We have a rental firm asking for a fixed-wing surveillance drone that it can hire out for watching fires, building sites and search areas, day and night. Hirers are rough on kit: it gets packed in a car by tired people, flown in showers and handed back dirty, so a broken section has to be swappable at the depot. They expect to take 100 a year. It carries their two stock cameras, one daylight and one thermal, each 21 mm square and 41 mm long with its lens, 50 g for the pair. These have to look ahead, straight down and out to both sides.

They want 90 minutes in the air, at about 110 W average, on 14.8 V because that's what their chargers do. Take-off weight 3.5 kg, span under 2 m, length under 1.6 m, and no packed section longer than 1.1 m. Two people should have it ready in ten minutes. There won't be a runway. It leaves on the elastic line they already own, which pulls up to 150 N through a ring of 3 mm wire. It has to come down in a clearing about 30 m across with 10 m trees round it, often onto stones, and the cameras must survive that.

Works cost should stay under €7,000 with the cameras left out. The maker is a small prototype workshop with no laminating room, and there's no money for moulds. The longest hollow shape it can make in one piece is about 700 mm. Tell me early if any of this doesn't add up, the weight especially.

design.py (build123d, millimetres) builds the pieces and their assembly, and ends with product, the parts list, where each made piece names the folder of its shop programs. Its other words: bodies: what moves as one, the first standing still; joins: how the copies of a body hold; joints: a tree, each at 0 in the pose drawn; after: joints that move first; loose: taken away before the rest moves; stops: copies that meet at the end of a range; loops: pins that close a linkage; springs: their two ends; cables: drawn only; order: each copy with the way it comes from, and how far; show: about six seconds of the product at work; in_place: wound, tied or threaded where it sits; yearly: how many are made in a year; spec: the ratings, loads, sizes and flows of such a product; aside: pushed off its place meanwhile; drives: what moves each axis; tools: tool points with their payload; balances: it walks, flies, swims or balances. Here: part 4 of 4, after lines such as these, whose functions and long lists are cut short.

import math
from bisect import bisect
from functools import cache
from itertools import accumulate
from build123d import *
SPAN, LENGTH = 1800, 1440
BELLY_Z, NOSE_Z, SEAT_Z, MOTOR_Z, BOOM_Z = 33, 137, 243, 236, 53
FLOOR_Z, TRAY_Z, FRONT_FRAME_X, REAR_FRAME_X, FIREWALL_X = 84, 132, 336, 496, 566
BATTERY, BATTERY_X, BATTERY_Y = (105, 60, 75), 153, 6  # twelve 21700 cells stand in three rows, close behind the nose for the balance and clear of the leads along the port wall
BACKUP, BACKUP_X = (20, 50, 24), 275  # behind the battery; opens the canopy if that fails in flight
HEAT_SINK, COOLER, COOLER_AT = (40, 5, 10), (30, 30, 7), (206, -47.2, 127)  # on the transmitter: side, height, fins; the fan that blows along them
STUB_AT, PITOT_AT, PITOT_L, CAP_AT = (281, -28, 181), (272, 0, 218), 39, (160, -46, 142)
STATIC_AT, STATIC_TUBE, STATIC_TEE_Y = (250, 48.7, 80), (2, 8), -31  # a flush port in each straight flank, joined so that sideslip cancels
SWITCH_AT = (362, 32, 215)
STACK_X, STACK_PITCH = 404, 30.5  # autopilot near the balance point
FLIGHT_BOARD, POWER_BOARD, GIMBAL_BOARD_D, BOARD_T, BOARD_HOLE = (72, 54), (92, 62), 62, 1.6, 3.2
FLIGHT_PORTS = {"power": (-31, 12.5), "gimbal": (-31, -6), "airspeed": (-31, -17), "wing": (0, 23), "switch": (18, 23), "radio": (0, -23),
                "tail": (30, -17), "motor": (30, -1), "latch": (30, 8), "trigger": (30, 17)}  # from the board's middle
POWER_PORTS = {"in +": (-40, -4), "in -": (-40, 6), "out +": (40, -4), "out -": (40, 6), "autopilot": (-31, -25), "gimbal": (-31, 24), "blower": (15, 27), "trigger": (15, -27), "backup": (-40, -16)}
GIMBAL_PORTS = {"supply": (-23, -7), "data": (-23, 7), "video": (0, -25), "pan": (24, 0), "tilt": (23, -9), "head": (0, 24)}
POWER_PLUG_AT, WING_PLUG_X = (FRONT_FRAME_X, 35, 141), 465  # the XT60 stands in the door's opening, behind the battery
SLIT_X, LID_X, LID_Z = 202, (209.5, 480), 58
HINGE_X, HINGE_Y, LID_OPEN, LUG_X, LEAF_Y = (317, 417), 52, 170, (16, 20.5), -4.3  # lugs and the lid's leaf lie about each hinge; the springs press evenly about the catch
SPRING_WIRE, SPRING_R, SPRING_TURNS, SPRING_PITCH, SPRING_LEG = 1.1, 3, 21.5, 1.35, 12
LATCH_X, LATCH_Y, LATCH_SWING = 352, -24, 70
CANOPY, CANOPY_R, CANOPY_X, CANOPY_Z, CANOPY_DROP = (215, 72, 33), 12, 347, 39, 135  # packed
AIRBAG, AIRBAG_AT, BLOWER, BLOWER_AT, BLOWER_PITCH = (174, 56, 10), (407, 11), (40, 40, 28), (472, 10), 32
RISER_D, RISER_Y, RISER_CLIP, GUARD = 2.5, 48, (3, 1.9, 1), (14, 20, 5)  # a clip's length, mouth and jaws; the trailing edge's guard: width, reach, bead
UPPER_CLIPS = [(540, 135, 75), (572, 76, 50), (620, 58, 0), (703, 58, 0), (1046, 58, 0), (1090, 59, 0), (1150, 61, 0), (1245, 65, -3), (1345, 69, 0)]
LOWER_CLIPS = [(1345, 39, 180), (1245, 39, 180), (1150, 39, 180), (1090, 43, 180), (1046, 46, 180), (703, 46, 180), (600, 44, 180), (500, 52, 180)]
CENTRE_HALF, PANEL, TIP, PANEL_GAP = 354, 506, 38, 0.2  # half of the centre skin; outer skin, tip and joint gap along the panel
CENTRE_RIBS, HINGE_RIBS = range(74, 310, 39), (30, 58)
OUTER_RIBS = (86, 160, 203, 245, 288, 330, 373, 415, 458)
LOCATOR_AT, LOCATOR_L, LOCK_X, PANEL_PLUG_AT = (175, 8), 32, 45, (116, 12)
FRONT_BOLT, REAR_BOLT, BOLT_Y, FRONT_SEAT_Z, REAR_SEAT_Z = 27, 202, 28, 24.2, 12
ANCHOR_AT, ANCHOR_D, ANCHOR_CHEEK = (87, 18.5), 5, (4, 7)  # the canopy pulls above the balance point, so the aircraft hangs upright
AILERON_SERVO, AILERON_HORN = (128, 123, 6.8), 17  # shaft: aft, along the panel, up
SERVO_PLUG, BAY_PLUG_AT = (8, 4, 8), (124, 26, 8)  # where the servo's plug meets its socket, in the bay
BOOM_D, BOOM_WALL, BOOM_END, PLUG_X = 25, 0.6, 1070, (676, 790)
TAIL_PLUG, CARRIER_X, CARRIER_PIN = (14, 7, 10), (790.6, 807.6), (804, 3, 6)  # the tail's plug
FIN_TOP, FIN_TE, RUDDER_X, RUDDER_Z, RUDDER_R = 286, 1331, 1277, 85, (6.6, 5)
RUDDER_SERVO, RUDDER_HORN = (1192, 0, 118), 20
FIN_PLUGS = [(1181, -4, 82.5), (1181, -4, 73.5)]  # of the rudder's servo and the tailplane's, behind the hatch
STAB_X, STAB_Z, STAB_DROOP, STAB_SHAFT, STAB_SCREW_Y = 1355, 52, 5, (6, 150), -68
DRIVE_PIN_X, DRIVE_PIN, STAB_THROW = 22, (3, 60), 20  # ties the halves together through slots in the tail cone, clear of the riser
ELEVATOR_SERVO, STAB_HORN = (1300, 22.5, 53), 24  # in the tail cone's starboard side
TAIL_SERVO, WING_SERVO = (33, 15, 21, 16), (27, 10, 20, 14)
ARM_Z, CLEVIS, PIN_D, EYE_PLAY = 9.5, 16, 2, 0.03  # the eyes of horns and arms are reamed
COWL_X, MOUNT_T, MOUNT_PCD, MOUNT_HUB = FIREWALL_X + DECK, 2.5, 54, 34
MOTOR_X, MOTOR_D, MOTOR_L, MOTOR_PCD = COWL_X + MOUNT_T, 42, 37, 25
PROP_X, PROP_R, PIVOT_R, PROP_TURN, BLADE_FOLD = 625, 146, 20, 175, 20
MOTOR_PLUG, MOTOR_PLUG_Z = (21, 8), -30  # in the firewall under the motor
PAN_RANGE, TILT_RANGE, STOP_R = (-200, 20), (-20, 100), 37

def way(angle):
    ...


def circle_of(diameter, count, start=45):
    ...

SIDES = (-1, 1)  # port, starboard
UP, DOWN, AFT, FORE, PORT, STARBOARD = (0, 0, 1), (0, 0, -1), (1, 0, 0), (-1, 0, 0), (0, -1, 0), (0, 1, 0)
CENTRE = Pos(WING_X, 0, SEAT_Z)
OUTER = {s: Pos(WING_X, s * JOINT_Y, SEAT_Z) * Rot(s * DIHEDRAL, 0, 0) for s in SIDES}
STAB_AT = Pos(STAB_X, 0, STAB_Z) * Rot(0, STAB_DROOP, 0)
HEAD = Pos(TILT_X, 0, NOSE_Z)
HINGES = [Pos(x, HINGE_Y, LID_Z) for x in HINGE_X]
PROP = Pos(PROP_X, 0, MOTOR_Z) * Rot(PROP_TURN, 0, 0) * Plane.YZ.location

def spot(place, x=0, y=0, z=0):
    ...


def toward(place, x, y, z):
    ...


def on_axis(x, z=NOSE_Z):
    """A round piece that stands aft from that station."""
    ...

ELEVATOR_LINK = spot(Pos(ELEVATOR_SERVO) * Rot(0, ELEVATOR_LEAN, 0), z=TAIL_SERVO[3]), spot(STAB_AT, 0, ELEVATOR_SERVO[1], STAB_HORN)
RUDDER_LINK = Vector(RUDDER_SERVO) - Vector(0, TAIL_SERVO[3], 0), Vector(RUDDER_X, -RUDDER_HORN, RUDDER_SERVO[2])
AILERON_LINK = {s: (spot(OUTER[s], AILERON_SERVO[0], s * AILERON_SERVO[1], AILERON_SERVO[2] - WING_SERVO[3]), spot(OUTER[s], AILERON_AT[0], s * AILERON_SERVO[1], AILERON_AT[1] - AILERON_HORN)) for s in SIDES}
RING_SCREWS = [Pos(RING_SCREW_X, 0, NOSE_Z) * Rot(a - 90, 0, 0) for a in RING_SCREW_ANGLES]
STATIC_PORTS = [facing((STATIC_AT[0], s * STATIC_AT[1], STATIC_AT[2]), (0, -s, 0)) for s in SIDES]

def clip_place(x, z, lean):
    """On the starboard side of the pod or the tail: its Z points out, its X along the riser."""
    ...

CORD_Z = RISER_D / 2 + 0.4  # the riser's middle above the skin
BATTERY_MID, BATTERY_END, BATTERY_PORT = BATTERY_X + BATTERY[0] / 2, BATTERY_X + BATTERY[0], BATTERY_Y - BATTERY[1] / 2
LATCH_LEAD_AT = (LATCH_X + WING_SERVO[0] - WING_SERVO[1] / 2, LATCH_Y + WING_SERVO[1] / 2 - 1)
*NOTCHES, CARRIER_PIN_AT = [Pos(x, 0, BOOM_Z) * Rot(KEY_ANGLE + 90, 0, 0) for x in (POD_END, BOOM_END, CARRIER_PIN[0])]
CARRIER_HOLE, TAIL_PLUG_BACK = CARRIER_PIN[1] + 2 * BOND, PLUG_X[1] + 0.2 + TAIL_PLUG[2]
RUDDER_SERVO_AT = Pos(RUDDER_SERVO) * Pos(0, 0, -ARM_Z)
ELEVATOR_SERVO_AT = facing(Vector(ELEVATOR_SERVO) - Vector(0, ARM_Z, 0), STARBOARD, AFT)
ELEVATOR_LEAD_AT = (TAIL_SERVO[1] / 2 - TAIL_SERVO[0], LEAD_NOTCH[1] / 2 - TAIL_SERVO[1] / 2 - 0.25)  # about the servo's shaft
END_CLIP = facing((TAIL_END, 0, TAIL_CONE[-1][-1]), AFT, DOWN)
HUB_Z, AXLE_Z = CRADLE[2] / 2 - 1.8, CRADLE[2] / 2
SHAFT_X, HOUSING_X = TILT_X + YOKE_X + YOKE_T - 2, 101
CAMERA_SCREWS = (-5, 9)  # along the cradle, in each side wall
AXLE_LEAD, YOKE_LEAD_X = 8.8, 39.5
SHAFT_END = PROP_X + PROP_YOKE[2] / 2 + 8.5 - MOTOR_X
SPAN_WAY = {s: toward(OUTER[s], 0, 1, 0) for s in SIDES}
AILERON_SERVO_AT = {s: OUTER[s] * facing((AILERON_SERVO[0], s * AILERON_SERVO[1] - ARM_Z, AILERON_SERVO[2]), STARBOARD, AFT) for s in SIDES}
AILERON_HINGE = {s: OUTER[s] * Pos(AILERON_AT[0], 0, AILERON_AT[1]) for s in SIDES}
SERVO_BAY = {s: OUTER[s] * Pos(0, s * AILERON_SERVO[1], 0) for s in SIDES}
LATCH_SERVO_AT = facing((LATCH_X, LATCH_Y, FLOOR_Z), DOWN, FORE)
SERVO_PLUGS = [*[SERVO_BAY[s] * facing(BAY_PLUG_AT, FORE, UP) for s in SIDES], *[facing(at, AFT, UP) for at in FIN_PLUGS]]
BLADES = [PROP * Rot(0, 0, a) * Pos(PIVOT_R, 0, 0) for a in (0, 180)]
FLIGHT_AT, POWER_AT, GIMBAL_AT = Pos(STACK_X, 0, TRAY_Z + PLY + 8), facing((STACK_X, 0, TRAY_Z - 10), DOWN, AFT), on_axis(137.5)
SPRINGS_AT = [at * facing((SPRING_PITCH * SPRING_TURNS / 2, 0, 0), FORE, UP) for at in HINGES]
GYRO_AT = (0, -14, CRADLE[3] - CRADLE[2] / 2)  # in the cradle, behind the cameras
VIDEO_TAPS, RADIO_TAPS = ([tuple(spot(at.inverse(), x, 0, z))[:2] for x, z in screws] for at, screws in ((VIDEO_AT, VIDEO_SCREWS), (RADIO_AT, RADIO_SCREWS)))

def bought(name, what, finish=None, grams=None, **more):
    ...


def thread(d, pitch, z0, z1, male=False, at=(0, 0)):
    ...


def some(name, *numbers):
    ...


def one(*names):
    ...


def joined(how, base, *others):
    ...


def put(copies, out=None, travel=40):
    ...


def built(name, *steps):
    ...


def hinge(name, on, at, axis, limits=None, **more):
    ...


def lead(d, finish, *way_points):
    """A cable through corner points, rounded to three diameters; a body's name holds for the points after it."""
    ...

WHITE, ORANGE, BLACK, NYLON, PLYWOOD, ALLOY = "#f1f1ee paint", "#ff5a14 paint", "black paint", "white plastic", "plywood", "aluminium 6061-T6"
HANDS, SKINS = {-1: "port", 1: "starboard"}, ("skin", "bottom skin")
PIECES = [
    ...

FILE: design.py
    bought("Tilt encoder", "hollow-shaft magnetic encoder head, 14 bit, 3.3 V", "green plastic", 2),
    bought("Thermal camera", "thermal camera core 640 x 512 with lens, 5 V 1 W", "dark grey plastic", 28, threads=[{"male": False, "d": 2, "pitch": 0.4, "from": [10.5, y, 0], "to": [6, y, 0]} for y in CAMERA_SCREWS]),
    bought("Day camera", "daylight camera module with lens, 5 V 1.5 W", "black plastic", 22, threads=[{"male": False, "d": 2, "pitch": 0.4, "from": [10.5, y, 0], "to": [6, y, 0]} for y in CAMERA_SCREWS]),
    bought("Camera gyro", "six-axis inertial sensor module, SPI, 3.3 V", "green plastic", 0.6),
    bought("Thermal window", "germanium window 17 x 1", "dark grey steel", 1.2, material="glass"), bought("Day window", "glass window 17 x 1", "clear", 0.6, material="glass"),
    bought("Motor stator", "brushless outrunner motor 42 x 37, 800 rpm/V, 14.8 V 500 W", "copper", 85, threads=[thread(3, 0.5, 0, 6, at=(p.X, p.Y)) for p in circle_of(MOTOR_PCD, 4)]),
    bought("Motor rotor", "brushless outrunner motor 42 x 37, 800 rpm/V, 14.8 V 500 W", "dark grey paint", 60, threads=[thread(5, 0.8, SHAFT_END, SHAFT_END - 9.5, True)]),
    bought("Blade", "folding propeller blade 11.5 x 8, carbon-filled nylon, 8 root", "black plastic", 7),
    bought("Wing servo", "metal-gear wing servo 27 x 10 x 27, 6 V, 0.35 N m", "black plastic", 13), bought("Wing servo arm", "metal-gear wing servo 27 x 10 x 27, 6 V, 0.35 N m", NYLON, 1.5),
    bought("Tail servo", "coreless metal-gear servo 33 x 15 x 28, 6 V, 0.47 N m", "black plastic", 20), bought("Tail servo arm", "coreless metal-gear servo 33 x 15 x 28, 6 V, 0.47 N m", NYLON, 1.6),
    bought("Battery", "lithium-ion battery 4S 14.8 V 13 Ah with protection board, 60 A fuse and thermistor", "blue plastic", 1050),
    bought("Battery strap", "hook-and-loop cinch strap 20 x 450 with buckle", "black fabric", 7, material="fabric"),
    bought("Backup battery", "lithium-polymer battery 4S 14.8 V 0.3 Ah with balancing protection board and 3 A fuse", "blue plastic", 40),
    bought("Battery socket", "XT60 socket, 60 A", "yellow plastic", 4), bought("Battery plug", "XT60 plug, 60 A", "yellow plastic", 4),
    bought("Seat connector", "blind-mate plug with flange, 12 pins and coaxial", "black plastic", 7), bought("Wing connector", "blind-mate socket, 12 pins and coaxial", "black plastic", 5),
    bought("Panel socket", "keyed socket, 3 pins, 3 A", "green plastic", 1), bought("Panel plug", "keyed plug, 3 pins, 3 A", "green plastic", 1),
    bought("Servo socket", "servo socket, 3 pins, 3 A", "black plastic", 0.4), bought("Servo plug", "servo plug, 3 pins, 3 A", "black plastic", 0.4),
    bought("Tail socket", "keyed blind-mate socket, 4 pins, 3 A", "green plastic", 1), bought("Tail plug", "keyed blind-mate plug, 4 pins, 3 A", "green plastic", 1),
    bought("Motor socket", "three-pole socket, 60 A", "yellow plastic", 4), bought("Motor plug", "three-pole plug, 60 A", "yellow plastic", 4),
    bought("Motor controller", "brushless speed controller with brake, 14.8 V 60 A", "black plastic", 55),
    bought("Video transmitter", "video transmitter 2.4 GHz, 12 V 5 W", "aluminium", 35, threads=[thread(2.5, 0.45, 0, 6, at=p) for p in VIDEO_TAPS]),
    bought("Heat sink", "finned heat sink 40 x 40 x 5, with thermal adhesive", "black anodised", 8, material=ALLOY), bought("Cooling fan", "radial fan 30 x 30 x 7, 12 V 0.6 W, 0.5 l/s", "black plastic", 5),
    bought("Data radio", "data radio modem 900 MHz, 5 V 2 W", "aluminium", 24, threads=[thread(2.5, 0.45, 0, 6, at=p) for p in RADIO_TAPS]),
    bought("Satellite receiver", "GNSS receiver with patch antenna and compass, 5 V 0.3 W", "black plastic", 20),
    bought("Airspeed sensor", "differential pressure sensor module, 5 V", "green plastic", 4), bought("Pitot tube", "pitot tube 4 x 39, for total pressure", "aluminium", 2),
    bought("Static port", "brass tube 2 x 1 x 8", "brass", 0.2), bought("Hose tee", "hose tee, 2 mm nipples", NYLON, 0.1),
    bought("Antenna socket", "SMA bulkhead socket", "black nickel", 2, threads=[thread(6.35, 0.706, 2, 6.4, True)]),
    bought("Rod antenna", "whip antenna 900 MHz, SMA", "black plastic", 6, threads=[thread(6.35, 0.706, 0, 4)]), bought("Stub antenna", "stub antenna 2.4 GHz, SMA", "black plastic", 7, threads=[thread(6.35, 0.706, 0, 4)]),
    bought("Parachute", "packed parachute 1.4 m in a deployment bag, with pilot chute and 3 m riser, 3 kN", "dark grey fabric", 135, material="fabric"),
    bought("Airbag", "packed landing airbag 400 x 250 x 160, with a non-return inlet and vents that burst open on impact", "dark grey fabric", 35, material="fabric"),
    bought("Airbag fan", "high-pressure axial blower 40 x 40 x 28, 12 V 5.4 W, 11 l/s free, 260 Pa shut", "black plastic", 36),
]

SURFACES = ["port aileron", "starboard aileron", "rudder", "tailplane"]
ARMS = [*some("Wing servo arm", 1, 2), *some("Tail servo arm", 1, 2)]
CASES = [*some("Wing servo", 1, 2), *some("Tail servo", 1, 2)]
RODS = [*some("Aileron rod", 1, 2), *one("Rudder rod", "Tailplane rod")]
SERVO_SHAFTS = [spot(at) for at in (*AILERON_SERVO_AT.values(), RUDDER_SERVO_AT, ELEVATOR_SERVO_AT)]
LINK_PINS, LINK_AXES = [*AILERON_LINK.values(), RUDDER_LINK, ELEVATOR_LINK], [*SPAN_WAY.values(), UP, STARBOARD]
forks = lambda k: some("Clevis", 2 * k + 1, 2 * k + 2)
fork_pins = lambda k: some("Clevis pin", 2 * k + 1, 2 * k + 2)
jam_nuts = lambda k: some("Jam nut", 2 * k + 1, 2 * k + 2)
panel_ribs = lambda n: some("Outer rib", *range(len(OUTER_RIBS) * (n - 1) + 1, len(OUTER_RIBS) * n + 1))
hinge_ribs = lambda n: some("Hinge rib", 2 * n - 1, 2 * n)
centre_ribs = some("Centre rib", *range(1, 2 * len(CENTRE_RIBS) + 1))


def linkage(k):
    """A rod with its jam nuts and clevises, built aside."""
    along = (LINK_PINS[k][1] - LINK_PINS[k][0]).normalized()
    return built(f"{SURFACES[k]} link", put(RODS[k]), *[put(copies[end], along * s, 12) for copies in (jam_nuts(k), forks(k)) for end, s in enumerate(SIDES)])


def panel_joins(side):
    n, hand = (side + 3) // 2, HANDS[side]
    inner = [f"Root rib {hand}-1", *hinge_ribs(n), *panel_ribs(n), f"Wing tip {hand}-1"]
    top, bottom = (f"Outer {skin} {hand}-1" for skin in SKINS)
    return [*[j for base in (f"Outer spar-{n}", f"Outer leading edge-{n}") for j in joined("glue", base, *inner)], [top, bottom, "glue"],
            *[j for skin in (top, bottom) for j in joined("glue", skin, *inner, f"Outer leading edge-{n}", f"Rear web-{n}", f"Servo frame-{n}")], *joined("glue", f"Rear web-{n}", *panel_ribs(n), f"Aileron lug-{n}"),
            *joined("glue", inner[0], f"Locating pin-{n}", f"Panel plug-{n}", f"Hinge rod-{n}"), [f"Servo pad-{n}", f"Servo cover-{n}", "glue"], [f"Servo socket-{n}", f"Servo frame-{n}", "glue"],
            [f"Panel socket-{n}", f"Joint rib {hand}-1", "glue"], [f"Insert-{n + 4}", f"Joint rib {hand}-1", "press"], [f"Joiner-{n}", "Centre spar-1", "glue"]]


def panel_steps(side):
    n, hand, out, down = (side + 3) // 2, HANDS[side], SPAN_WAY[side] * side, toward(OUTER[side], 0, 0, -1)
    return [built(f"{hand} cover", put(f"Servo cover-{n}"), put(f"Servo pad-{n}", -down, 10)), linkage(n - 1),
            built(f"{hand} panel", put(f"Root rib {hand}-1"), put(f"Locating pin-{n}", -out, 15), put(f"Panel plug-{n}", -out, 15), put(f"Outer spar-{n}", out, 15),
                  *[put(copy, out, PANEL) for copy in (*hinge_ribs(n), *panel_ribs(n))], put(f"Rear web-{n}", AFT, 60), put(f"Servo frame-{n}", down, 30), put(f"Servo socket-{n}", down, 20),
                  put(f"Outer leading edge-{n}", FORE, 15), put(f"Outer bottom skin {hand}-1", down, 15), put(f"Outer skin {hand}-1", -down, 35),
                  {"put": [f"Servo plug-{n}"], "path": [[-5, 0, 0], list(down * 20)]}, put([CASES[n - 1], ARMS[n - 1]], down, 20), put(f"Wing tip {hand}-1", out, 15), put(f"Aileron lug-{n}", AFT, 20), put(f"Aileron {hand}-1", AFT, 60), put(f"Hinge rod-{n}", -out, PANEL + 20),
                  put(f"@{hand} aileron link", down, 15), put(fork_pins(n - 1), out, 8), put(f"@{hand} cover", down, 20), put(some("Cover screw", *range(4 * n - 3, 4 * n + 1)), down, 10))]


def port(at, ports, name, rise=0):
    """A socket on a board, or the point that far above it."""
    return spot(at, *ports[name], BOARD_T + rise)


fc = lambda name, rise=0: port(FLIGHT_AT, FLIGHT_PORTS, name, rise)
pb = lambda name, rise=0: port(POWER_AT, POWER_PORTS, name, rise)
gb = lambda name, rise=0: port(GIMBAL_AT, GIMBAL_PORTS, name, rise)
head = lambda x, y, z: spot(HEAD, x, y, z)
wing = lambda x, y, z: spot(CENTRE, x, y, z)
RED_LEAD, BLACK_LEAD, SERVO_LEAD, GREY_LEAD, HOSE = "red rubber", "black rubber", "orange rubber", "grey rubber", "clear rubber"


def head_lead(d, socket, side, y, *inner):
    """From the gimbal board through the pan shaft, round a yoke arm, to a tilt axle."""
    start, z, top = gb(socket) + Vector(0, 2 * y, 0), side * 1.2, side * 38
    return lead(d, GREY_LEAD, start, start + Vector(10, 0, 0), (start.X + 10, y, NOSE_Z + z), (start.X - 4, y, NOSE_Z + z), "pan", head(60, y, z), head(46, y, z), head(46, y, side * 12),
                head(YOKE_LEAD_X, y, side * 22), head(YOKE_LEAD_X, y, top), *inner)


def clipped(*clips, reach=5):
    """The riser's way through its clips."""
    return [spot(at, s * reach, 0, CORD_Z) for at in clips for s in SIDES]


def servo_lead(apart, *way_points):
    """A servo's own three cores: return, supply and pulses."""
    return [lead(1, finish, *[Vector(p) + Vector(apart) * k for p in way_points]) for k, finish in ((-1, BLACK_LEAD), (0, RED_LEAD), (1, SERVO_LEAD))]


def aileron_leads(s):
    """To the panel's plug, on to the socket in the servo's bay, and from its plug to the servo."""
    at, bay = (lambda x, y, z: spot(OUTER[s], x, y, z)), (lambda x, y, z: spot(SERVO_BAY[s], x, y, z))
    (x, z), (a, b, c), case = PANEL_PLUG_AT, BAY_PLUG_AT, -ARM_Z - 15
    return [lead(2, SERVO_LEAD, wing(145, s * 15, 8), wing(145, s * 24, 10.5), wing(145, s * 316, 10.5), at(x, s * -24, z + 2), at(x, s * -16, z), at(x, s * -10, z)),
            lead(2, SERVO_LEAD, at(x, s * 10.2, z), at(x, s * 16, z), at(123, s * 27, 12), at(123, s * 63, 12), at(145, s * 79, 10.5), at(145, s * 88, 10.5), bay(145, b, c), bay(a + SERVO_PLUG[2], b, c)),
            *servo_lead(toward(OUTER[s], 0, 0, 1), bay(a - SERVO_PLUG[2], b, c), bay(95, b, c), bay(95, case, 7), bay(106, case, 7))]


def motor_lead(y, x, angle):
    """From the plug under the motor, round inside the cowl, to the stator."""
    at = lambda x, r, angle: spot(on_axis(x, MOTOR_Z), *tuple(way(angle - 90) * r)[:2])
    start = Vector(COWL_X + 12.2, y, MOTOR_Z + MOTOR_PLUG_Z)
    halfway = (angle + math.degrees(math.atan2(y, -MOTOR_PLUG_Z))) / 2
    return lead(2.5, BLACK_LEAD, start, (x, y, start.Z), at(x, 29, halfway), at(x, 29, angle), at(MOTOR_X + 3.5, 29, angle), at(MOTOR_X + 3.5, 18, angle))


product = {
    "name": "RemoEye-002B fixed-wing surveillance drone",
    "yearly": 100,
    "balances": True,
    "pieces": {name: row for piece in PIECES for name, row in piece.items()},
    "bodies": {
        "airframe": ["Pod starboard-1"],
        "pan": [*one("Yoke", "Pan shaft", "Inner spacer", "Pan rotor", "Lock nut", "Pan magnet", "Upper nose shell", "Lower nose shell", "Tilt stator", "Tilt encoder", "Tilt shim", "Tilt wave washer"), *some("Pan bearing inner", 1, 2),
                *some("Grommet", 1, 2), *some("Yoke screw", 1, 2, 3, 4), *some("Shell screw", 1, 2, 3, 4), *some("Tilt axle", 1, 2), *some("Axle screw", *range(1, 7)), *some("Tilt bearing inner", 1, 2)],
        "tilt": [*one("Cradle", "Tilt rotor", "Tilt magnet", "Thermal camera", "Day camera", "Camera gyro", "Ball front", "Ball back", "Thermal window", "Day window"), *some("Tilt hub", 1, 2),
                 *some("Tilt bearing outer", 1, 2), *some("Camera screw", 1, 2, 3, 4), *some("Ball screw", *range(1, 9))],
        "propeller": [*one("Motor rotor", "Propeller driver", "Propeller yoke", "Set screw", "Propeller washer", "Propeller nut"), *some("Blade bolt", 1, 2), *some("Blade nut", 1, 2)],
        "first blade": ["Blade-1"], "second blade": ["Blade-2"],
        "port aileron": ["Aileron port-1"], "starboard aileron": ["Aileron starboard-1"],
        "rudder": ["Rudder-1"], "tailplane": one("Tailplane shaft", "Drive pin", "Tailplane port", "Tailplane starboard", "Tailplane screw"),
        **{f"{name} servo": [arm] for name, arm in zip(SURFACES, ARMS)},
        **{f"{name} rod": [RODS[k], *forks(k), *fork_pins(k), *jam_nuts(k)] for k, name in enumerate(SURFACES)},
        "latch": ["Wing servo arm-3"], "lid": [*one("Bay lid", "Wear strip", "Lid guide"), *some("Lid pin", 1, 2)], "parachute": ["Parachute-1"],
    },
    # Every metal thread without a locking nut takes threadlocker, which is not listed
    "joins": [
        ["Pod port-1", "Pod starboard-1", "glue"], ["Tail port-1", "Tail starboard-1", "glue"],
        *[j for hand in HANDS.values() for j in joined("glue", f"Pod {hand}-1", *one("Floor", "Front frame", "Rear frame", "Wing seat", "Firewall", "Boom plug", "Boom stub", "Launch hook", "Pitot tube"))],
        *[[f"Static port-{n}", f"Pod {hand}-1", "glue"] for n, hand in enumerate(HANDS.values(), 1)], *joined("glue", "Pod starboard-1", *one("Door gasket", "Hatch gasket")),
        ["Heat sink-1", "Video transmitter-1", "glue"], ["Cooling fan-1", "Pod port-1", "glue"],
        *joined("glue", "Plug carrier-1", *one("Boom", "Tail plug", "Carrier pin")),
        *joined("glue", "Boom-1", *one("Tail port", "Tail starboard")), *joined("glue", "Boom plug-1", *one("Boom stub", "Tail socket")), ["Boom-1", "Boom plug-1", "snap"],
        *joined("glue", "Front frame-1", *one("Floor", "Avionics tray", "Wing seat", "Battery socket")), *joined("glue", "Rear frame-1", *one("Floor", "Avionics tray", "Wing seat")),
        ["Airspeed sensor-1", "Front frame-1", "glue"], ["Motor controller-1", "Rear frame-1", "glue"], ["Satellite receiver-1", "Wing block-1", "glue"], ["Backup battery-1", "Floor-1", "glue"],  # on adhesive tape that peels off
        *joined("glue", "Floor-1", *some("Battery stop", 1, 2, 3), *some("Nut", 1, 2), *one("Airbag", "Hose tee")), ["Motor socket-1", "Firewall-1", "glue"], *joined("glue", "Tail port-1", *some("Servo socket", 3, 4)),
        *[[f"Tee nut-{n}", f"Nut pad-{n}", "press"] for n in (1, 2, 3)], *joined("press", "Firewall-1", *some("Cowl nut", 1, 2, 3), *some("Mount nut", 1, 2, 3, 4)),  # their prongs, which bite into the wood, are left off
        *joined("glue", "Wing seat-1", *some("Nut pad", 1, 2, 3), *some("Wing dowel", 1, 2), *one("Connector mount", "Plug keeper")), ["Seat connector-1", "Connector mount-1", "glue"], ["Antenna socket-2", "Pod port-1", "glue"],
        *joined("press", "Pod starboard-1", *some("Insert", 1, 2, 3, 4, 8, 9)), ["Insert-7", "Pod port-1", "press"],  # all inserts are knurled and melted in
        *[[f"{name} plug-{n}", f"{name} socket-{n}", "press"] for name, count in (("Battery", 1), ("Motor", 1), ("Servo", 4)) for n in range(1, count + 1)],  # they hold by their sprung contacts, and are pulled by hand
        *[j for n in (1, 2) for j in joined("tie", f"Battery strap-{n}", "Battery-1", "Floor-1")],  # they close by hook and loop
        *joined("glue", "Bay lid-1", *one("Lid guide", "Wear strip"), *some("Lid pin", 1, 2)),
        *[j for base in one("Centre spar", "Centre skin", "Centre bottom skin") for j in joined("glue", base, *one("Wing block", "Joint rib port", "Joint rib starboard"), *centre_ribs)],
        *joined("glue", "Centre leading edge-1", *one("Centre skin", "Centre bottom skin"), *centre_ribs), ["Centre skin-1", "Centre bottom skin-1", "glue"],
        *joined("glue", "Centre skin-1", *one("Hood", "Front seat", "Riser guard"), *some("Rear seat", 1, 2, 3)), *joined("glue", "Wing block-1", *one("Wing connector", "Antenna socket", "Anchor bar")),
        *panel_joins(-1), *panel_joins(1), *[[pin, fork, "press"] for k in range(len(RODS)) for pin, fork in zip(fork_pins(k), forks(k))],
        *joined("glue", "Tailplane starboard-1", *one("Tailplane shaft", "Drive pin")), ["Hinge wire-1", "Tail starboard-1", "glue"], ["Tail bush-1", "Tail port-1", "glue"], ["Tail bush-2", "Tail starboard-1", "glue"],
        *joined("glue", "Nose ring-1", *some("Stop pin", 1, 2)), *joined("glue", "Pan housing-1", *some("Pan bearing outer", 1, 2), "Pan stator-1"),
        *joined("glue", "Pan shaft-1", *one("Pan rotor", "Pan magnet")),
        *[[f"Tilt bearing outer-{n}", f"Tilt hub-{n}", "glue"] for n in (1, 2)], ["Tilt rotor-1", "Tilt hub-1", "glue"], ["Tilt magnet-1", "Tilt hub-2", "glue"],
        ["Tilt stator-1", "Tilt axle-1", "glue"], ["Tilt encoder-1", "Tilt axle-2", "glue"], ["Camera gyro-1", "Cradle-1", "glue"], *joined("glue", "Ball front-1", *one("Thermal window", "Day window")),
    ],
    "joints": [
        hinge("pan", "airframe", spot(HEAD), AFT, PAN_RANGE), hinge("tilt", "pan", spot(HEAD), UP, TILT_RANGE), hinge("propeller", "airframe", spot(PROP), FORE),  # clockwise from behind; the set screw on its flat takes the torque off the nut
        *[hinge(f"{name} blade", "propeller", spot(at), toward(at, 0, -1, 0), (-BLADE_FOLD, 90 - BLADE_FOLD), holds_by="load") for name, at in zip(("first", "second"), BLADES)],
        *[hinge(f"{HANDS[s]} aileron", "airframe", spot(AILERON_HINGE[s], y=s * AILERON_SERVO[1]), SPAN_WAY[s], (-20, 15)) for s in SIDES],
        hinge("rudder", "airframe", (RUDDER_X, 0, RUDDER_SERVO[2]), UP, (-25, 25)), hinge("tailplane", "airframe", spot(STAB_AT), STARBOARD, (-STAB_THROW - STAB_DROOP, STAB_THROW - STAB_DROOP)),
        *[hinge(f"{name} servo", "airframe", at, axis) for name, at, axis in zip(SURFACES, SERVO_SHAFTS, LINK_AXES)],
        *[hinge(f"{name} rod", f"{name} servo", pins[0], axis) for name, pins, axis in zip(SURFACES, LINK_PINS, LINK_AXES)],
        hinge("latch", "airframe", spot(LATCH_SERVO_AT), UP, (0, LATCH_SWING)), hinge("lid", "airframe", spot(HINGES[0]), AFT, (0, LID_OPEN), after={"latch": LATCH_SWING}, lifted=True),  # the servo's arm is itself the bolt
        {"name": "parachute", "type": "slide", "on": "airframe", "moves": "parachute", "at": [CANOPY_X, 0, LID_Z], "axis": list(DOWN), "range": [0, CANOPY_DROP],
         "after": {"latch": LATCH_SWING, "lid": LID_OPEN}, "loose": True},  # it only lies on the lid, and falls out on its riser
    ],
    "loops": [{"between": [f"{name} rod", name], "at": list(pins[1]), "axis": list(axis)} for name, pins, axis in zip(SURFACES, LINK_PINS, LINK_AXES)],
    "stops": [{"joint": "lid", "at": LID_OPEN, "between": ["Bay lid-1", "Pod starboard-1"]},
              *[{"joint": f"{name} blade", "at": at, "between": [f"Blade-{n}", "Propeller yoke-1"]} for n, name in ((1, "first"), (2, "second")) for at in (-BLADE_FOLD, 90 - BLADE_FOLD)]],
    "springs": [{"copy": f"Lid spring-{n}", "from": ["airframe", list(spot(at, SPRING_R, -SPRING_LEG, 0))], "to": ["lid", list(spot(at, -SPRING_R, -SPRING_LEG, SPRING_PITCH * SPRING_TURNS))]} for n, at in enumerate(SPRINGS_AT, 1)],
    # Ratings at the joint: a servo's rated torque is half its stall torque, times the horn over the arm
    "drives": [
        {"joint": "pan", "by": one("Pan stator", "Pan rotor"), "rated": 0.05, "peak": 0.08, "speed": 120, "brake": False},
        {"joint": "tilt", "by": one("Tilt stator", "Tilt rotor"), "rated": 0.03, "peak": 0.04, "speed": 120, "brake": False},
        {"joint": "propeller", "by": one("Motor stator", "Motor rotor"), "rated": 0.4, "peak": 0.47, "speed": 60000, "brake": False},
        *[{"joint": name, "by": [case, arm], "rated": round(stall * ratio / 2, 2), "peak": round(stall * ratio, 2), "speed": round(speed / ratio), "brake": False}
          for name, case, arm, (stall, speed, ratio) in zip(SURFACES, CASES, ARMS, [*[(0.35, 667, AILERON_HORN / WING_SERVO[3])] * 2, (0.47, 600, RUDDER_HORN / TAIL_SERVO[3]), (0.47, 600, STAB_HORN / TAIL_SERVO[3])])],
        {"joint": "latch", "by": ["Wing servo-3", "Wing servo arm-3"], "rated": 0.17, "peak": 0.35, "speed": 667, "brake": False},
    ],
    "tools": [{"on": "Cradle-1", "at": list(spot(HEAD)), "payload_kg": 0.05}],  # the two camera modules
    # Rails. Battery 14.8 V, 40 A at most, fused at 60 A: XT60 plug (the hard disconnect), shunt on the power board, motor controller 60 A, three phase leads by a plug to the motor (34 A).
    # Power board, each rail with its own fuse and 3 A converter: 5 V for the flight controller, radio, receiver and airspeed sensor; 12 V for gimbal board and video transmitter with its fan; 12 V by a switch for the airbag's blower alone (0.45 A);
    # and, by way of the flight controller, 6 V for the two aileron servos (2.3 A stalled), 6 V for the two tail servos (2.8 A stalled) and 6 V for the parachute's latch alone (1.1 A).
    # If the main pack fails, the power board feeds the 5 V, the blower's 12 V and the latch's 6 V from the backup battery, until the flight controller switches it off. The main pack tops it up through a diode and a resistor.
    # Flight controller: pulses to each servo, always live; pulses to the motor controller (which also brakes), gated by the safety switch and else held low; a trigger for the blower's switch; serial lines to radio, receiver and gimbal.
    # Gimbal board: one three-phase driver each for pan and tilt (1 A); the pan encoder faces its magnet; a switch picks one camera's video and serial lines; tilt encoder, gyro and both cameras come through the pan shaft.
    "cables": [
        *[lead(3.5, finish, *[(x, y, POWER_PLUG_AT[2] + z) for x, y in ((BATTERY_END, BATTERY_Y), (275, BATTERY_Y), (300, POWER_PLUG_AT[1]))], Vector(POWER_PLUG_AT) + Vector(-12, 0, z)) for finish, z in ((RED_LEAD, -4), (BLACK_LEAD, 4))],
        *[lead(3.5, finish, *[Vector(POWER_PLUG_AT) + Vector(x, 0, z) for x in (10, 21)], (pb(pad).X, pb(pad).Y, POWER_PLUG_AT[2] + z), pb(pad, -BOARD_T)) for finish, z, pad in ((RED_LEAD, -4, "in +"), (BLACK_LEAD, 4, "in -"))],
        *[lead(3.5, finish, pb(pad, -BOARD_T), (pb(pad).X, pb(pad).Y, 141), (489, pb(pad).Y, 141), (489, pb(pad).Y, 152.5)) for finish, pad in ((RED_LEAD, "out +"), (BLACK_LEAD, "out -"))],
        *[lead(3.5, BLACK_LEAD, (486, y, 217.5), (492, y, 228), (515, y, 228), (542, y, MOTOR_Z + MOTOR_PLUG_Z), (COWL_X - 10, y, MOTOR_Z + MOTOR_PLUG_Z)) for y in (-6.5, 0, 6.5)],
        *[motor_lead(*row) for row in ((6.5, 591, 56), (0, 594, 62), (-6.5, 597, 68))],
        lead(3, RED_LEAD, pb("autopilot"), pb("autopilot", 14), (381, 43, pb("autopilot", 14).Z), (381, 36, 161), fc("power", 17.4), fc("power")),
        lead(2, SERVO_LEAD, fc("motor"), fc("motor", 18), (483, -1, fc("motor", 18).Z)),
        lead(2, SERVO_LEAD, fc("latch"), fc("latch", 12), (456, -13, fc("latch", 12).Z), (456, -13, 97), (400, LATCH_LEAD_AT[1], 97), (*LATCH_LEAD_AT, 97)),
        lead(1.5, GREY_LEAD, fc("trigger"), fc("trigger", 12), (428, 37, fc("trigger", 12).Z), (pb("trigger").X, 39, pb("trigger", 12).Z), pb("trigger", 12), pb("trigger")),
        lead(2, RED_LEAD, pb("blower"), pb("blower", 14), (440, -5, pb("blower", 14).Z), (BLOWER_AT[0] - BLOWER[0] / 2, -5, pb("blower", 14).Z)),
        lead(2, RED_LEAD, pb("backup"), pb("backup", 12), (310, pb("backup").Y, pb("backup", 12).Z), (297, pb("backup").Y, 99), (BACKUP_X + BACKUP[0] / 2, pb("backup").Y, 99)),
        lead(3, SERVO_LEAD, fc("tail"), fc("tail", 14), (462, -17, fc("tail", 14).Z), (462, -17, 109), (520, -12, 109), (540, 0, BOOM_Z), (PLUG_X[1] - TAIL_PLUG[2], 0, BOOM_Z)),
        *[lead(2, SERVO_LEAD, (TAIL_PLUG_BACK, 0, BOOM_Z + dz), (1080, 0, BOOM_Z + dz), (1105, 5, 44 + dz), (1130, 5, 44 + dz), (1150, y, z), (x - SERVO_PLUG[2], y, z)) for (x, y, z), dz in zip(FIN_PLUGS, (1.2, -1.2))],
        *servo_lead(STARBOARD, spot(SERVO_PLUGS[2], z=SERVO_PLUG[2]), spot(SERVO_PLUGS[2], z=18), (1199, 5, 73), (1156, 5, 76), (1156, 0, 95), (RUDDER_SERVO[0] - 25.5, 0, 95)),
        *servo_lead(STARBOARD, spot(SERVO_PLUGS[3], z=SERVO_PLUG[2]), spot(SERVO_PLUGS[3], z=18), spot(ELEVATOR_SERVO_AT, -60, ELEVATOR_LEAD_AT[1], -17), spot(ELEVATOR_SERVO_AT, *ELEVATOR_LEAD_AT, -17)),
        # the parachute's riser: from the anchor bar, round the guard, aft through the upper clips, round the tail's end, and forward through the lower ones into the bay
        lead(RISER_D, "white fabric", wing(ANCHOR_AT[0], 0, ANCHOR_AT[1] + ANCHOR_D / 2), wing(91, 0, 29.4), wing(125, 10, 24.6), wing(168, 34, 18.4), wing(202, 46, 11.5), wing(255, RISER_Y, 3.6), wing(255, RISER_Y, -14),
             (552, 41, 222), (535, 27, 180), *clipped(*[clip_place(*at) for at in UPPER_CLIPS]), (1364, 6, 72), (1382, 2.5, 66), *clipped(END_CLIP, reach=8), (1382, 2.5, 38.5), (1364, 6, 36),
             *clipped(*[clip_place(*at) for at in LOWER_CLIPS]), (476, 43.5, 53), (468, 28, 53), "parachute", (CANOPY_X + CANOPY[0] / 2, 15, 53)),
        lead(4, GREY_LEAD, fc("wing"), fc("wing", 22), (WING_PLUG_X, 5, 200), (WING_PLUG_X, 5, SEAT_Z - 13)),
        lead(2, GREY_LEAD, fc("radio"), (STACK_X, -23, 174)),
        lead(2, BLACK_LEAD, (425, -21, 213), (438, -21, 213), (450, -10, 213), (WING_PLUG_X, -10, 213), (WING_PLUG_X, -10, SEAT_Z - 13)),
        lead(2, GREY_LEAD, fc("airspeed"), fc("airspeed", 48), (345, -6, 192), (329.5, -6, 192), (329.5, -6, PITOT_AT[2] - 14)),
        # hoses: total pressure from the probe; static pressure from both ports to their tee, and on to the sensor
        lead(3, HOSE, Vector(PITOT_AT) + Vector(PITOT_L, 0, 0), (FRONT_FRAME_X - 9, 0, PITOT_AT[2])),

        *[lead(3, HOSE, spot(at, z=STATIC_TUBE[1]), (STATIC_AT[0], STATIC_TEE_Y + 5 * s, STATIC_AT[2])) for at, s in zip(STATIC_PORTS, SIDES)],
        lead(3, HOSE, (STATIC_AT[0], STATIC_TEE_Y, STATIC_AT[2] + 12), (STATIC_AT[0], STATIC_TEE_Y, 101.5), (312, STATIC_TEE_Y, 101.5), (312, STATIC_TEE_Y, 168), (329.5, 5, 186), (329.5, 5, PITOT_AT[2] - 14)),
        lead(1.5, RED_LEAD, fc("switch"), fc("switch", 56), (380, 15.5, SWITCH_AT[2]), (SWITCH_AT[0] + 3, 15.5, SWITCH_AT[2])),
        lead(2, RED_LEAD, pb("gimbal"), pb("gimbal", 12), (345, -26.5, 108.4), (200, -26.5, 108.4), (158, -26.5, 130), gb("supply", 11), gb("supply")),
        lead(2, GREY_LEAD, fc("gimbal"), fc("gimbal", 9), (350, -26.5, 152.6), (200, -26.5, 152.6), (158, -26.5, 144), gb("data", 11), gb("data")),
        lead(2, GREY_LEAD, gb("video"), gb("video", 9), (148.1, -32, 112), (224, -35, 112)),
        lead(1.2, RED_LEAD, (224, -34, 139), (217, -34, 139), (217, COOLER_AT[1] + COOLER[2], 139)),
        lead(2, BLACK_LEAD, (266, -35, 150), (STUB_AT[0], STUB_AT[1], 150), (STUB_AT[0], STUB_AT[1], STUB_AT[2] - 9)),
        lead(1.5, BLACK_LEAD, (HOUSING_X + 26.5, 18, NOSE_Z), (133, 18, NOSE_Z), (137.5, 18, NOSE_Z)),
        *[head_lead(1.4, socket, side, 1.2, head(AXLE_LEAD, 0, side * 38), head(AXLE_LEAD, 0, side * (AXLE_Z + 10.3))) for socket, side in (("tilt", 1), ("head", -1))],
        *[head_lead(1.2, "head", side, -1.2, head(0, 0, side * 38), head(0, 0, side * 20), "tilt", head(0, 0, side * 10), head(side * 2, 0, side * 3)) for side in (1, -1)],
        head_lead(0.8, "head", -1, 0, head(1.1, 0, -38), head(1.1, 0, -20), "tilt", head(1.1, 0, -10.5), head(1.1, GYRO_AT[1] + 4.5, -10.5)),
        lead(2, GREY_LEAD, wing(140, 0, 7), wing(128, 0, 7)), lead(2, BLACK_LEAD, wing(154, 0, 4.2), wing(REAR_BOLT - 3.2, 0, 4.2)),
        *aileron_leads(-1), *aileron_leads(1),
    ],
    "order": [
        # the chassis, with the avionics
        built("stack", put("Avionics tray-1"), put(some("Damper", 1, 2, 3, 4), UP, 10), put(some("Spacer", 1, 2, 3, 4), DOWN, 10), put("Flight controller-1", UP, 10), put("Power board-1", DOWN, 10),
              put(some("Board screw", 1, 2, 3, 4), UP, 10), put(some("Board screw", 5, 6, 7, 8), DOWN, 10)),
        built("seat", put("Wing seat-1"), put(some("Nut pad", 1, 2, 3), DOWN, 10), put(some("Tee nut", 1, 2, 3), DOWN, 10), put("Connector mount-1", UP, 10), put("Seat connector-1", DOWN, 20), put("Plug keeper-1", DOWN, 15)),
        built("chassis", put("Floor-1"), put(some("Nut", 1, 2), UP, 5), put(["Wing servo-3", "Wing servo arm-3"], DOWN, 25), put(some("Latch screw", 1, 2), DOWN, 10),
              put("Hose tee-1", DOWN, 15), put("Airbag fan-1", UP, 10), put(some("Fan screw", 1, 2), DOWN, 40), put(some("Fan nut", 1, 2), UP, 6), put([*some("Battery stop", 1, 2, 3), "Front frame-1"], UP, 10), put("Battery socket-1", AFT, 15),
              put("Airspeed sensor-1", FORE, 10), put("@stack", AFT, 5), put("Rear frame-1", AFT, 10), put("Motor controller-1", PORT, 50), put("@seat", UP, 20)),
        built("firewall", put("Firewall-1"), put([*some("Cowl nut", 1, 2, 3), *some("Mount nut", 1, 2, 3, 4)], FORE, 5), put("Motor socket-1", FORE, 10)),
        built("motor", put("Motor mount-1"), put(one("Motor stator", "Motor rotor"), AFT, 10), put(some("Motor screw", 1, 2, 3, 4), FORE, 12)),
        built("boom root", put("Boom plug-1"), put("Tail socket-1", AFT, 15), put("Boom stub-1", FORE, 105)),
        built("video", put("Video transmitter-1"), put("Heat sink-1", PORT, 10)),
        built("fin servo", put("Fin hatch-1"), put([CASES[2], ARMS[2]], PORT, 30), put(some("Servo screw", 1, 2), UP, 10)),
        built("port half", put("Pod port-1"), put("Insert-7", toward(RING_SCREWS[0], 0, 0, 1), 8), put("Antenna socket-2", UP, 15), put("Static port-1", PORT, 12), put("Cooling fan-1", STARBOARD, 50),
              put("@video", STARBOARD, 50), put("Data radio-1", STARBOARD, 50), put(some("Side screw", *range(1, 7)), PORT, 20)),
        put("Pod starboard-1"), put(some("Insert", 1, 2, 3, 4), STARBOARD, 10), put("Insert-8", toward(RING_SCREWS[1], 0, 0, 1), 8), put("Insert-9", toward(RING_SCREWS[2], 0, 0, 1), 8),
        put("Safety switch-1", PORT, 25), put("Switch nut-1", STARBOARD, 12), put("Static port-2", STARBOARD, 12), put(one("Door gasket", "Hatch gasket"), STARBOARD, 25),
        put("@chassis", PORT, 110), put("@firewall", AFT, 20), put(some("Tie bar", 1, 2), PORT, 80), put(some("Side screw", 9, 10), STARBOARD, 20),
        put(one("Launch hook", "Pitot tube"), PORT, 20), put("@boom root", PORT, 40),
        put("@port half", PORT, 70), put(some("Side screw", 7, 8), PORT, 20), put(some("Wing dowel", 1, 2), UP, 15),
        put("Avionics hatch-1", STARBOARD, 20), put(some("Hatch screw", 1, 2), STARBOARD, 15),
        # the tail, which comes off with its boom; the bushes are bonded with the shaft through both
        built("tail lead", put("Plug carrier-1"), put("Tail plug-1", FORE, 15)),  # its leads go down the boom first, and their sockets are bonded into the fin through the hatch
        built("boom", put("Boom-1"), put("@tail lead", FORE, 100), put("Carrier pin-1", toward(CARRIER_PIN_AT, 0, 0, 1), 10)),
        built("driven half", put("Tailplane starboard-1"), put(one("Tailplane shaft", "Drive pin"), PORT, 70)), linkage(2), linkage(3),
        built("tail", put("Tail starboard-1"), put("Tail skid-1", PORT, 20), put("Tail port-1", PORT, 30), put("Skid screw-1", PORT, 20), put("@boom", FORE, 40),
              *[{"put": [f"Servo socket-{n}"], "path": [[0, 2, 0], [0, 0, 12], [0, 30, 0]]} for n in (4, 3)],
              put("Tail bush-1", PORT, 10), put("Tail bush-2", STARBOARD, 10), put("@driven half", STARBOARD, 90), put("Tailplane port-1", PORT, 70), put("Tailplane screw-1", toward(STAB_AT, 0, 0, -1), 10),
              put([CASES[3], ARMS[3]], STARBOARD, 30), put(some("Servo screw", 3, 4), STARBOARD, 15), put("@tailplane link", UP, 15), put(fork_pins(3), STARBOARD, 8),
              *[{"put": [f"Servo plug-{n}"], "path": [[5, 0, 0], [0, 0, 12], [0, 30, 0]]} for n in (4, 3)], put("@fin servo", STARBOARD, 35), put(some("Fin screw", 1, 2), STARBOARD, 20),
              put("Rudder-1", AFT, 70), put("Hinge wire-1", UP, 215), put("@rudder link", PORT, 15), put(fork_pins(2), UP, 8)),
        put("@tail", AFT, 90),
        # the parachute bay
        built("lid", put("Bay lid-1"), put("Wear strip-1", DOWN, 10), put("Lid guide-1", PORT, 10)),
        put(some("Lid spring", 1, 2), STARBOARD, 20), {"put": ["Airbag-1"], "path": [[0, 0, -3], [-16, -5, 0], [0, 0, -60]]}, put("Parachute-1", DOWN, 80),
        {**put("@lid", DOWN, 60), "aside": {"Wing servo arm-3": [0, 7, 0]}},  # the servo swings its arm clear
        put("Lid pin-1", FORE, 55), put("Lid pin-2", AFT, 55),
        # the camera head
        *[built(f"hub {n}", put(f"Tilt hub-{n}"), put([f"Tilt bearing inner-{n}", f"Tilt bearing outer-{n}"], out, 15), put(inside, out, 10))
          for n, out, inside in ((1, UP, "Tilt rotor-1"), (2, DOWN, "Tilt magnet-1"))],
        built("motor axle", put("Tilt axle-1"), put("Tilt stator-1", DOWN, 12), put("Tilt shim-1", DOWN, 8)),
        built("encoder axle", put("Tilt axle-2"), put("Tilt encoder-1", UP, 12), put("Tilt wave washer-1", UP, 8)),
        built("ball", put("Cradle-1"), put("Camera gyro-1", PORT, 15), put(one("Thermal camera", "Day camera"), STARBOARD, 40), put(some("Camera screw", 1, 2), FORE, 8), put(some("Camera screw", 3, 4), AFT, 8), put("@hub 1", UP, 10), put("@hub 2", DOWN, 10),
              put("Ball front-1", STARBOARD, 45), put("Ball back-1", PORT, 45), put(some("Ball screw", 1, 2, 3, 4), UP, 20), put(some("Ball screw", 5, 6, 7, 8), DOWN, 20), put(one("Thermal window", "Day window"), STARBOARD, 5)),
        built("pan base", put("Nose ring-1"), put(some("Stop pin", 1, 2), FORE, 10), put("Pan housing-1", AFT, 25), put(some("Standoff", 1, 2, 3, 4), AFT, 15), put(one("Pan bearing inner", "Pan bearing outer"), AFT, 35)),
        built("head", put("Yoke-1"), put("Grommet-1", UP, 6), put("Grommet-2", DOWN, 6), put("Pan shaft-1", AFT, 10), put(some("Yoke screw", 1, 2, 3, 4), FORE, 10), put("@ball", FORE, 70), put("@motor axle", UP, 25), put("@encoder axle", DOWN, 25),
              put(some("Axle screw", 1, 2, 3), UP, 8), put(some("Axle screw", 4, 5, 6), DOWN, 8), put("Upper nose shell-1", UP, 50), put("Lower nose shell-1", DOWN, 50), put(some("Shell screw", 1, 2, 3, 4), AFT, 20),
              put("@pan base", AFT, 45), put(one("Outer spacer", "Inner spacer"), AFT, 40), put(["Pan bearing inner-2", "Pan bearing outer-2"], AFT, 30),
              *[put(one(*names), AFT, 25) for names in (["Bearing retainer"], ["Pan rotor", "Pan stator"], ["Lock nut"], ["Pan magnet"], ["Gimbal board"])], put(some("Board screw", 9, 10, 11, 12), AFT, 10)),
        put("@head", FORE, 50), *[put(f"Ring screw-{k + 1}", toward(at, 0, 0, 1), 12) for k, at in enumerate(RING_SCREWS)],
        # the wing
        built("centre wing", put("Wing block-1"), put("Anchor bar-1", STARBOARD, 45), put("Wing connector-1", DOWN, 15), put("Centre spar-1", PORT, 400),
              *[put(copy, (0, SIDES[k // len(CENTRE_RIBS)], 0), CENTRE_HALF) for k, copy in enumerate(centre_ribs)],
              put("Centre leading edge-1", FORE, 15), put("Centre bottom skin-1", DOWN, 15), put("Centre skin-1", UP, 35),
              *[step for s, n in zip(SIDES, (1, 2)) for step in (put(f"Joint rib {HANDS[s]}-1", (0, s, 0), 15), put(f"Insert-{n + 4}", toward(OUTER[s], 0, 0, -1), 8),
                                                                 put(f"Panel socket-{n}", SPAN_WAY[s] * s, 15), put(f"Joiner-{n}", (0, s, 0), 110))],
              put([*one("Hood", "Front seat"), *some("Rear seat", 1, 2, 3)], UP, 10), put("Riser guard-1", AFT, 25), put("Antenna socket-1", UP, 15), put("Satellite receiver-1", DOWN, 15)),
        *panel_steps(-1), *panel_steps(1),
        put("@centre wing", UP, 40), put(["Front wing bolt-1", *some("Rear wing bolt", 1, 2)], UP, 40), put(one("Rod antenna", "Stub antenna"), UP, 8),
        *[step for s, n in zip(SIDES, (1, 2)) for step in (put(f"@{HANDS[s]} panel", SPAN_WAY[s] * s, 110), put(f"Lock screw-{n}", toward(OUTER[s], 0, 0, -1), 12))],
        # motor, propeller and battery
        built("propeller", put("Propeller yoke-1"), put(some("Blade", 1, 2), AFT, 20),
              *[put(f"Blade {what}-{k + 1}", toward(at, 0, s, 0), 20) for k, at in enumerate(BLADES) for what, s in (("bolt", -1), ("nut", 1))]),
        put("@motor", AFT, 20), put(some("Mount screw", 1, 2, 3, 4), AFT, 45), put("Motor plug-1", AFT, 12), put("Cowl-1", AFT, 80), put(some("Cowl screw", 1, 2, 3), AFT, 55), put("Propeller driver-1", AFT, 40), put("@propeller", AFT, 25), put("Set screw-1", toward(PROP, 0, 1, 0), 8),
        put("Propeller washer-1", AFT, 12), put("Propeller nut-1", AFT, 12),
        {"put": ["Backup battery-1"], "path": [[0, 0, 7], [0, 90, 0]]}, {"put": ["Battery-1"], "path": [[0, 0, 7], [0, 90, 0]]}, {"put": some("Battery strap", 1, 2), "in_place": "tied"}, {"put": ["Battery plug-1"], "path": [[-9, 0, 0], [0, 30, 0]]},
        put("Battery door-1", STARBOARD, 20), put(some("Door screw", 1, 2), STARBOARD, 15),
    ],
    "show": [
        {"move": {"first blade": -BLADE_FOLD, "second blade": -BLADE_FOLD, "propeller": 360}, "seconds": 0.8},
        {"move": {"propeller": 1440, "pan": -90, "tilt": 90, "port aileron": -20, "starboard aileron": 15, "rudder": -20}, "seconds": 1.4, "steady": True},
        {"move": {"propeller": 2520, "pan": -170, "tilt": 35, "port aileron": 15, "starboard aileron": -20, "rudder": 20, "tailplane": 10}, "seconds": 1.4, "steady": True},
        {"move": {"propeller": 3600, "pan": -90, "tilt": -20, "port aileron": 0, "starboard aileron": 0, "rudder": 0, "tailplane": -22}, "seconds": 1.4, "steady": True},
        {"move": {"propeller": 3960, "pan": 0, "tilt": 0, "tailplane": 0, "first blade": 70, "second blade": 70}, "seconds": 1},
        {"move": {"latch": LATCH_SWING}, "seconds": 0.3}, {"move": {"lid": LID_OPEN}, "seconds": 0.5}, {"move": {"parachute": CANOPY_DROP}, "seconds": 0.4},
    ],
    "spec": {"size": [LENGTH, SPAN, None], "grams": 3500, "volts": 14.8, "watts": 110, "run_hours": 1.5},
}
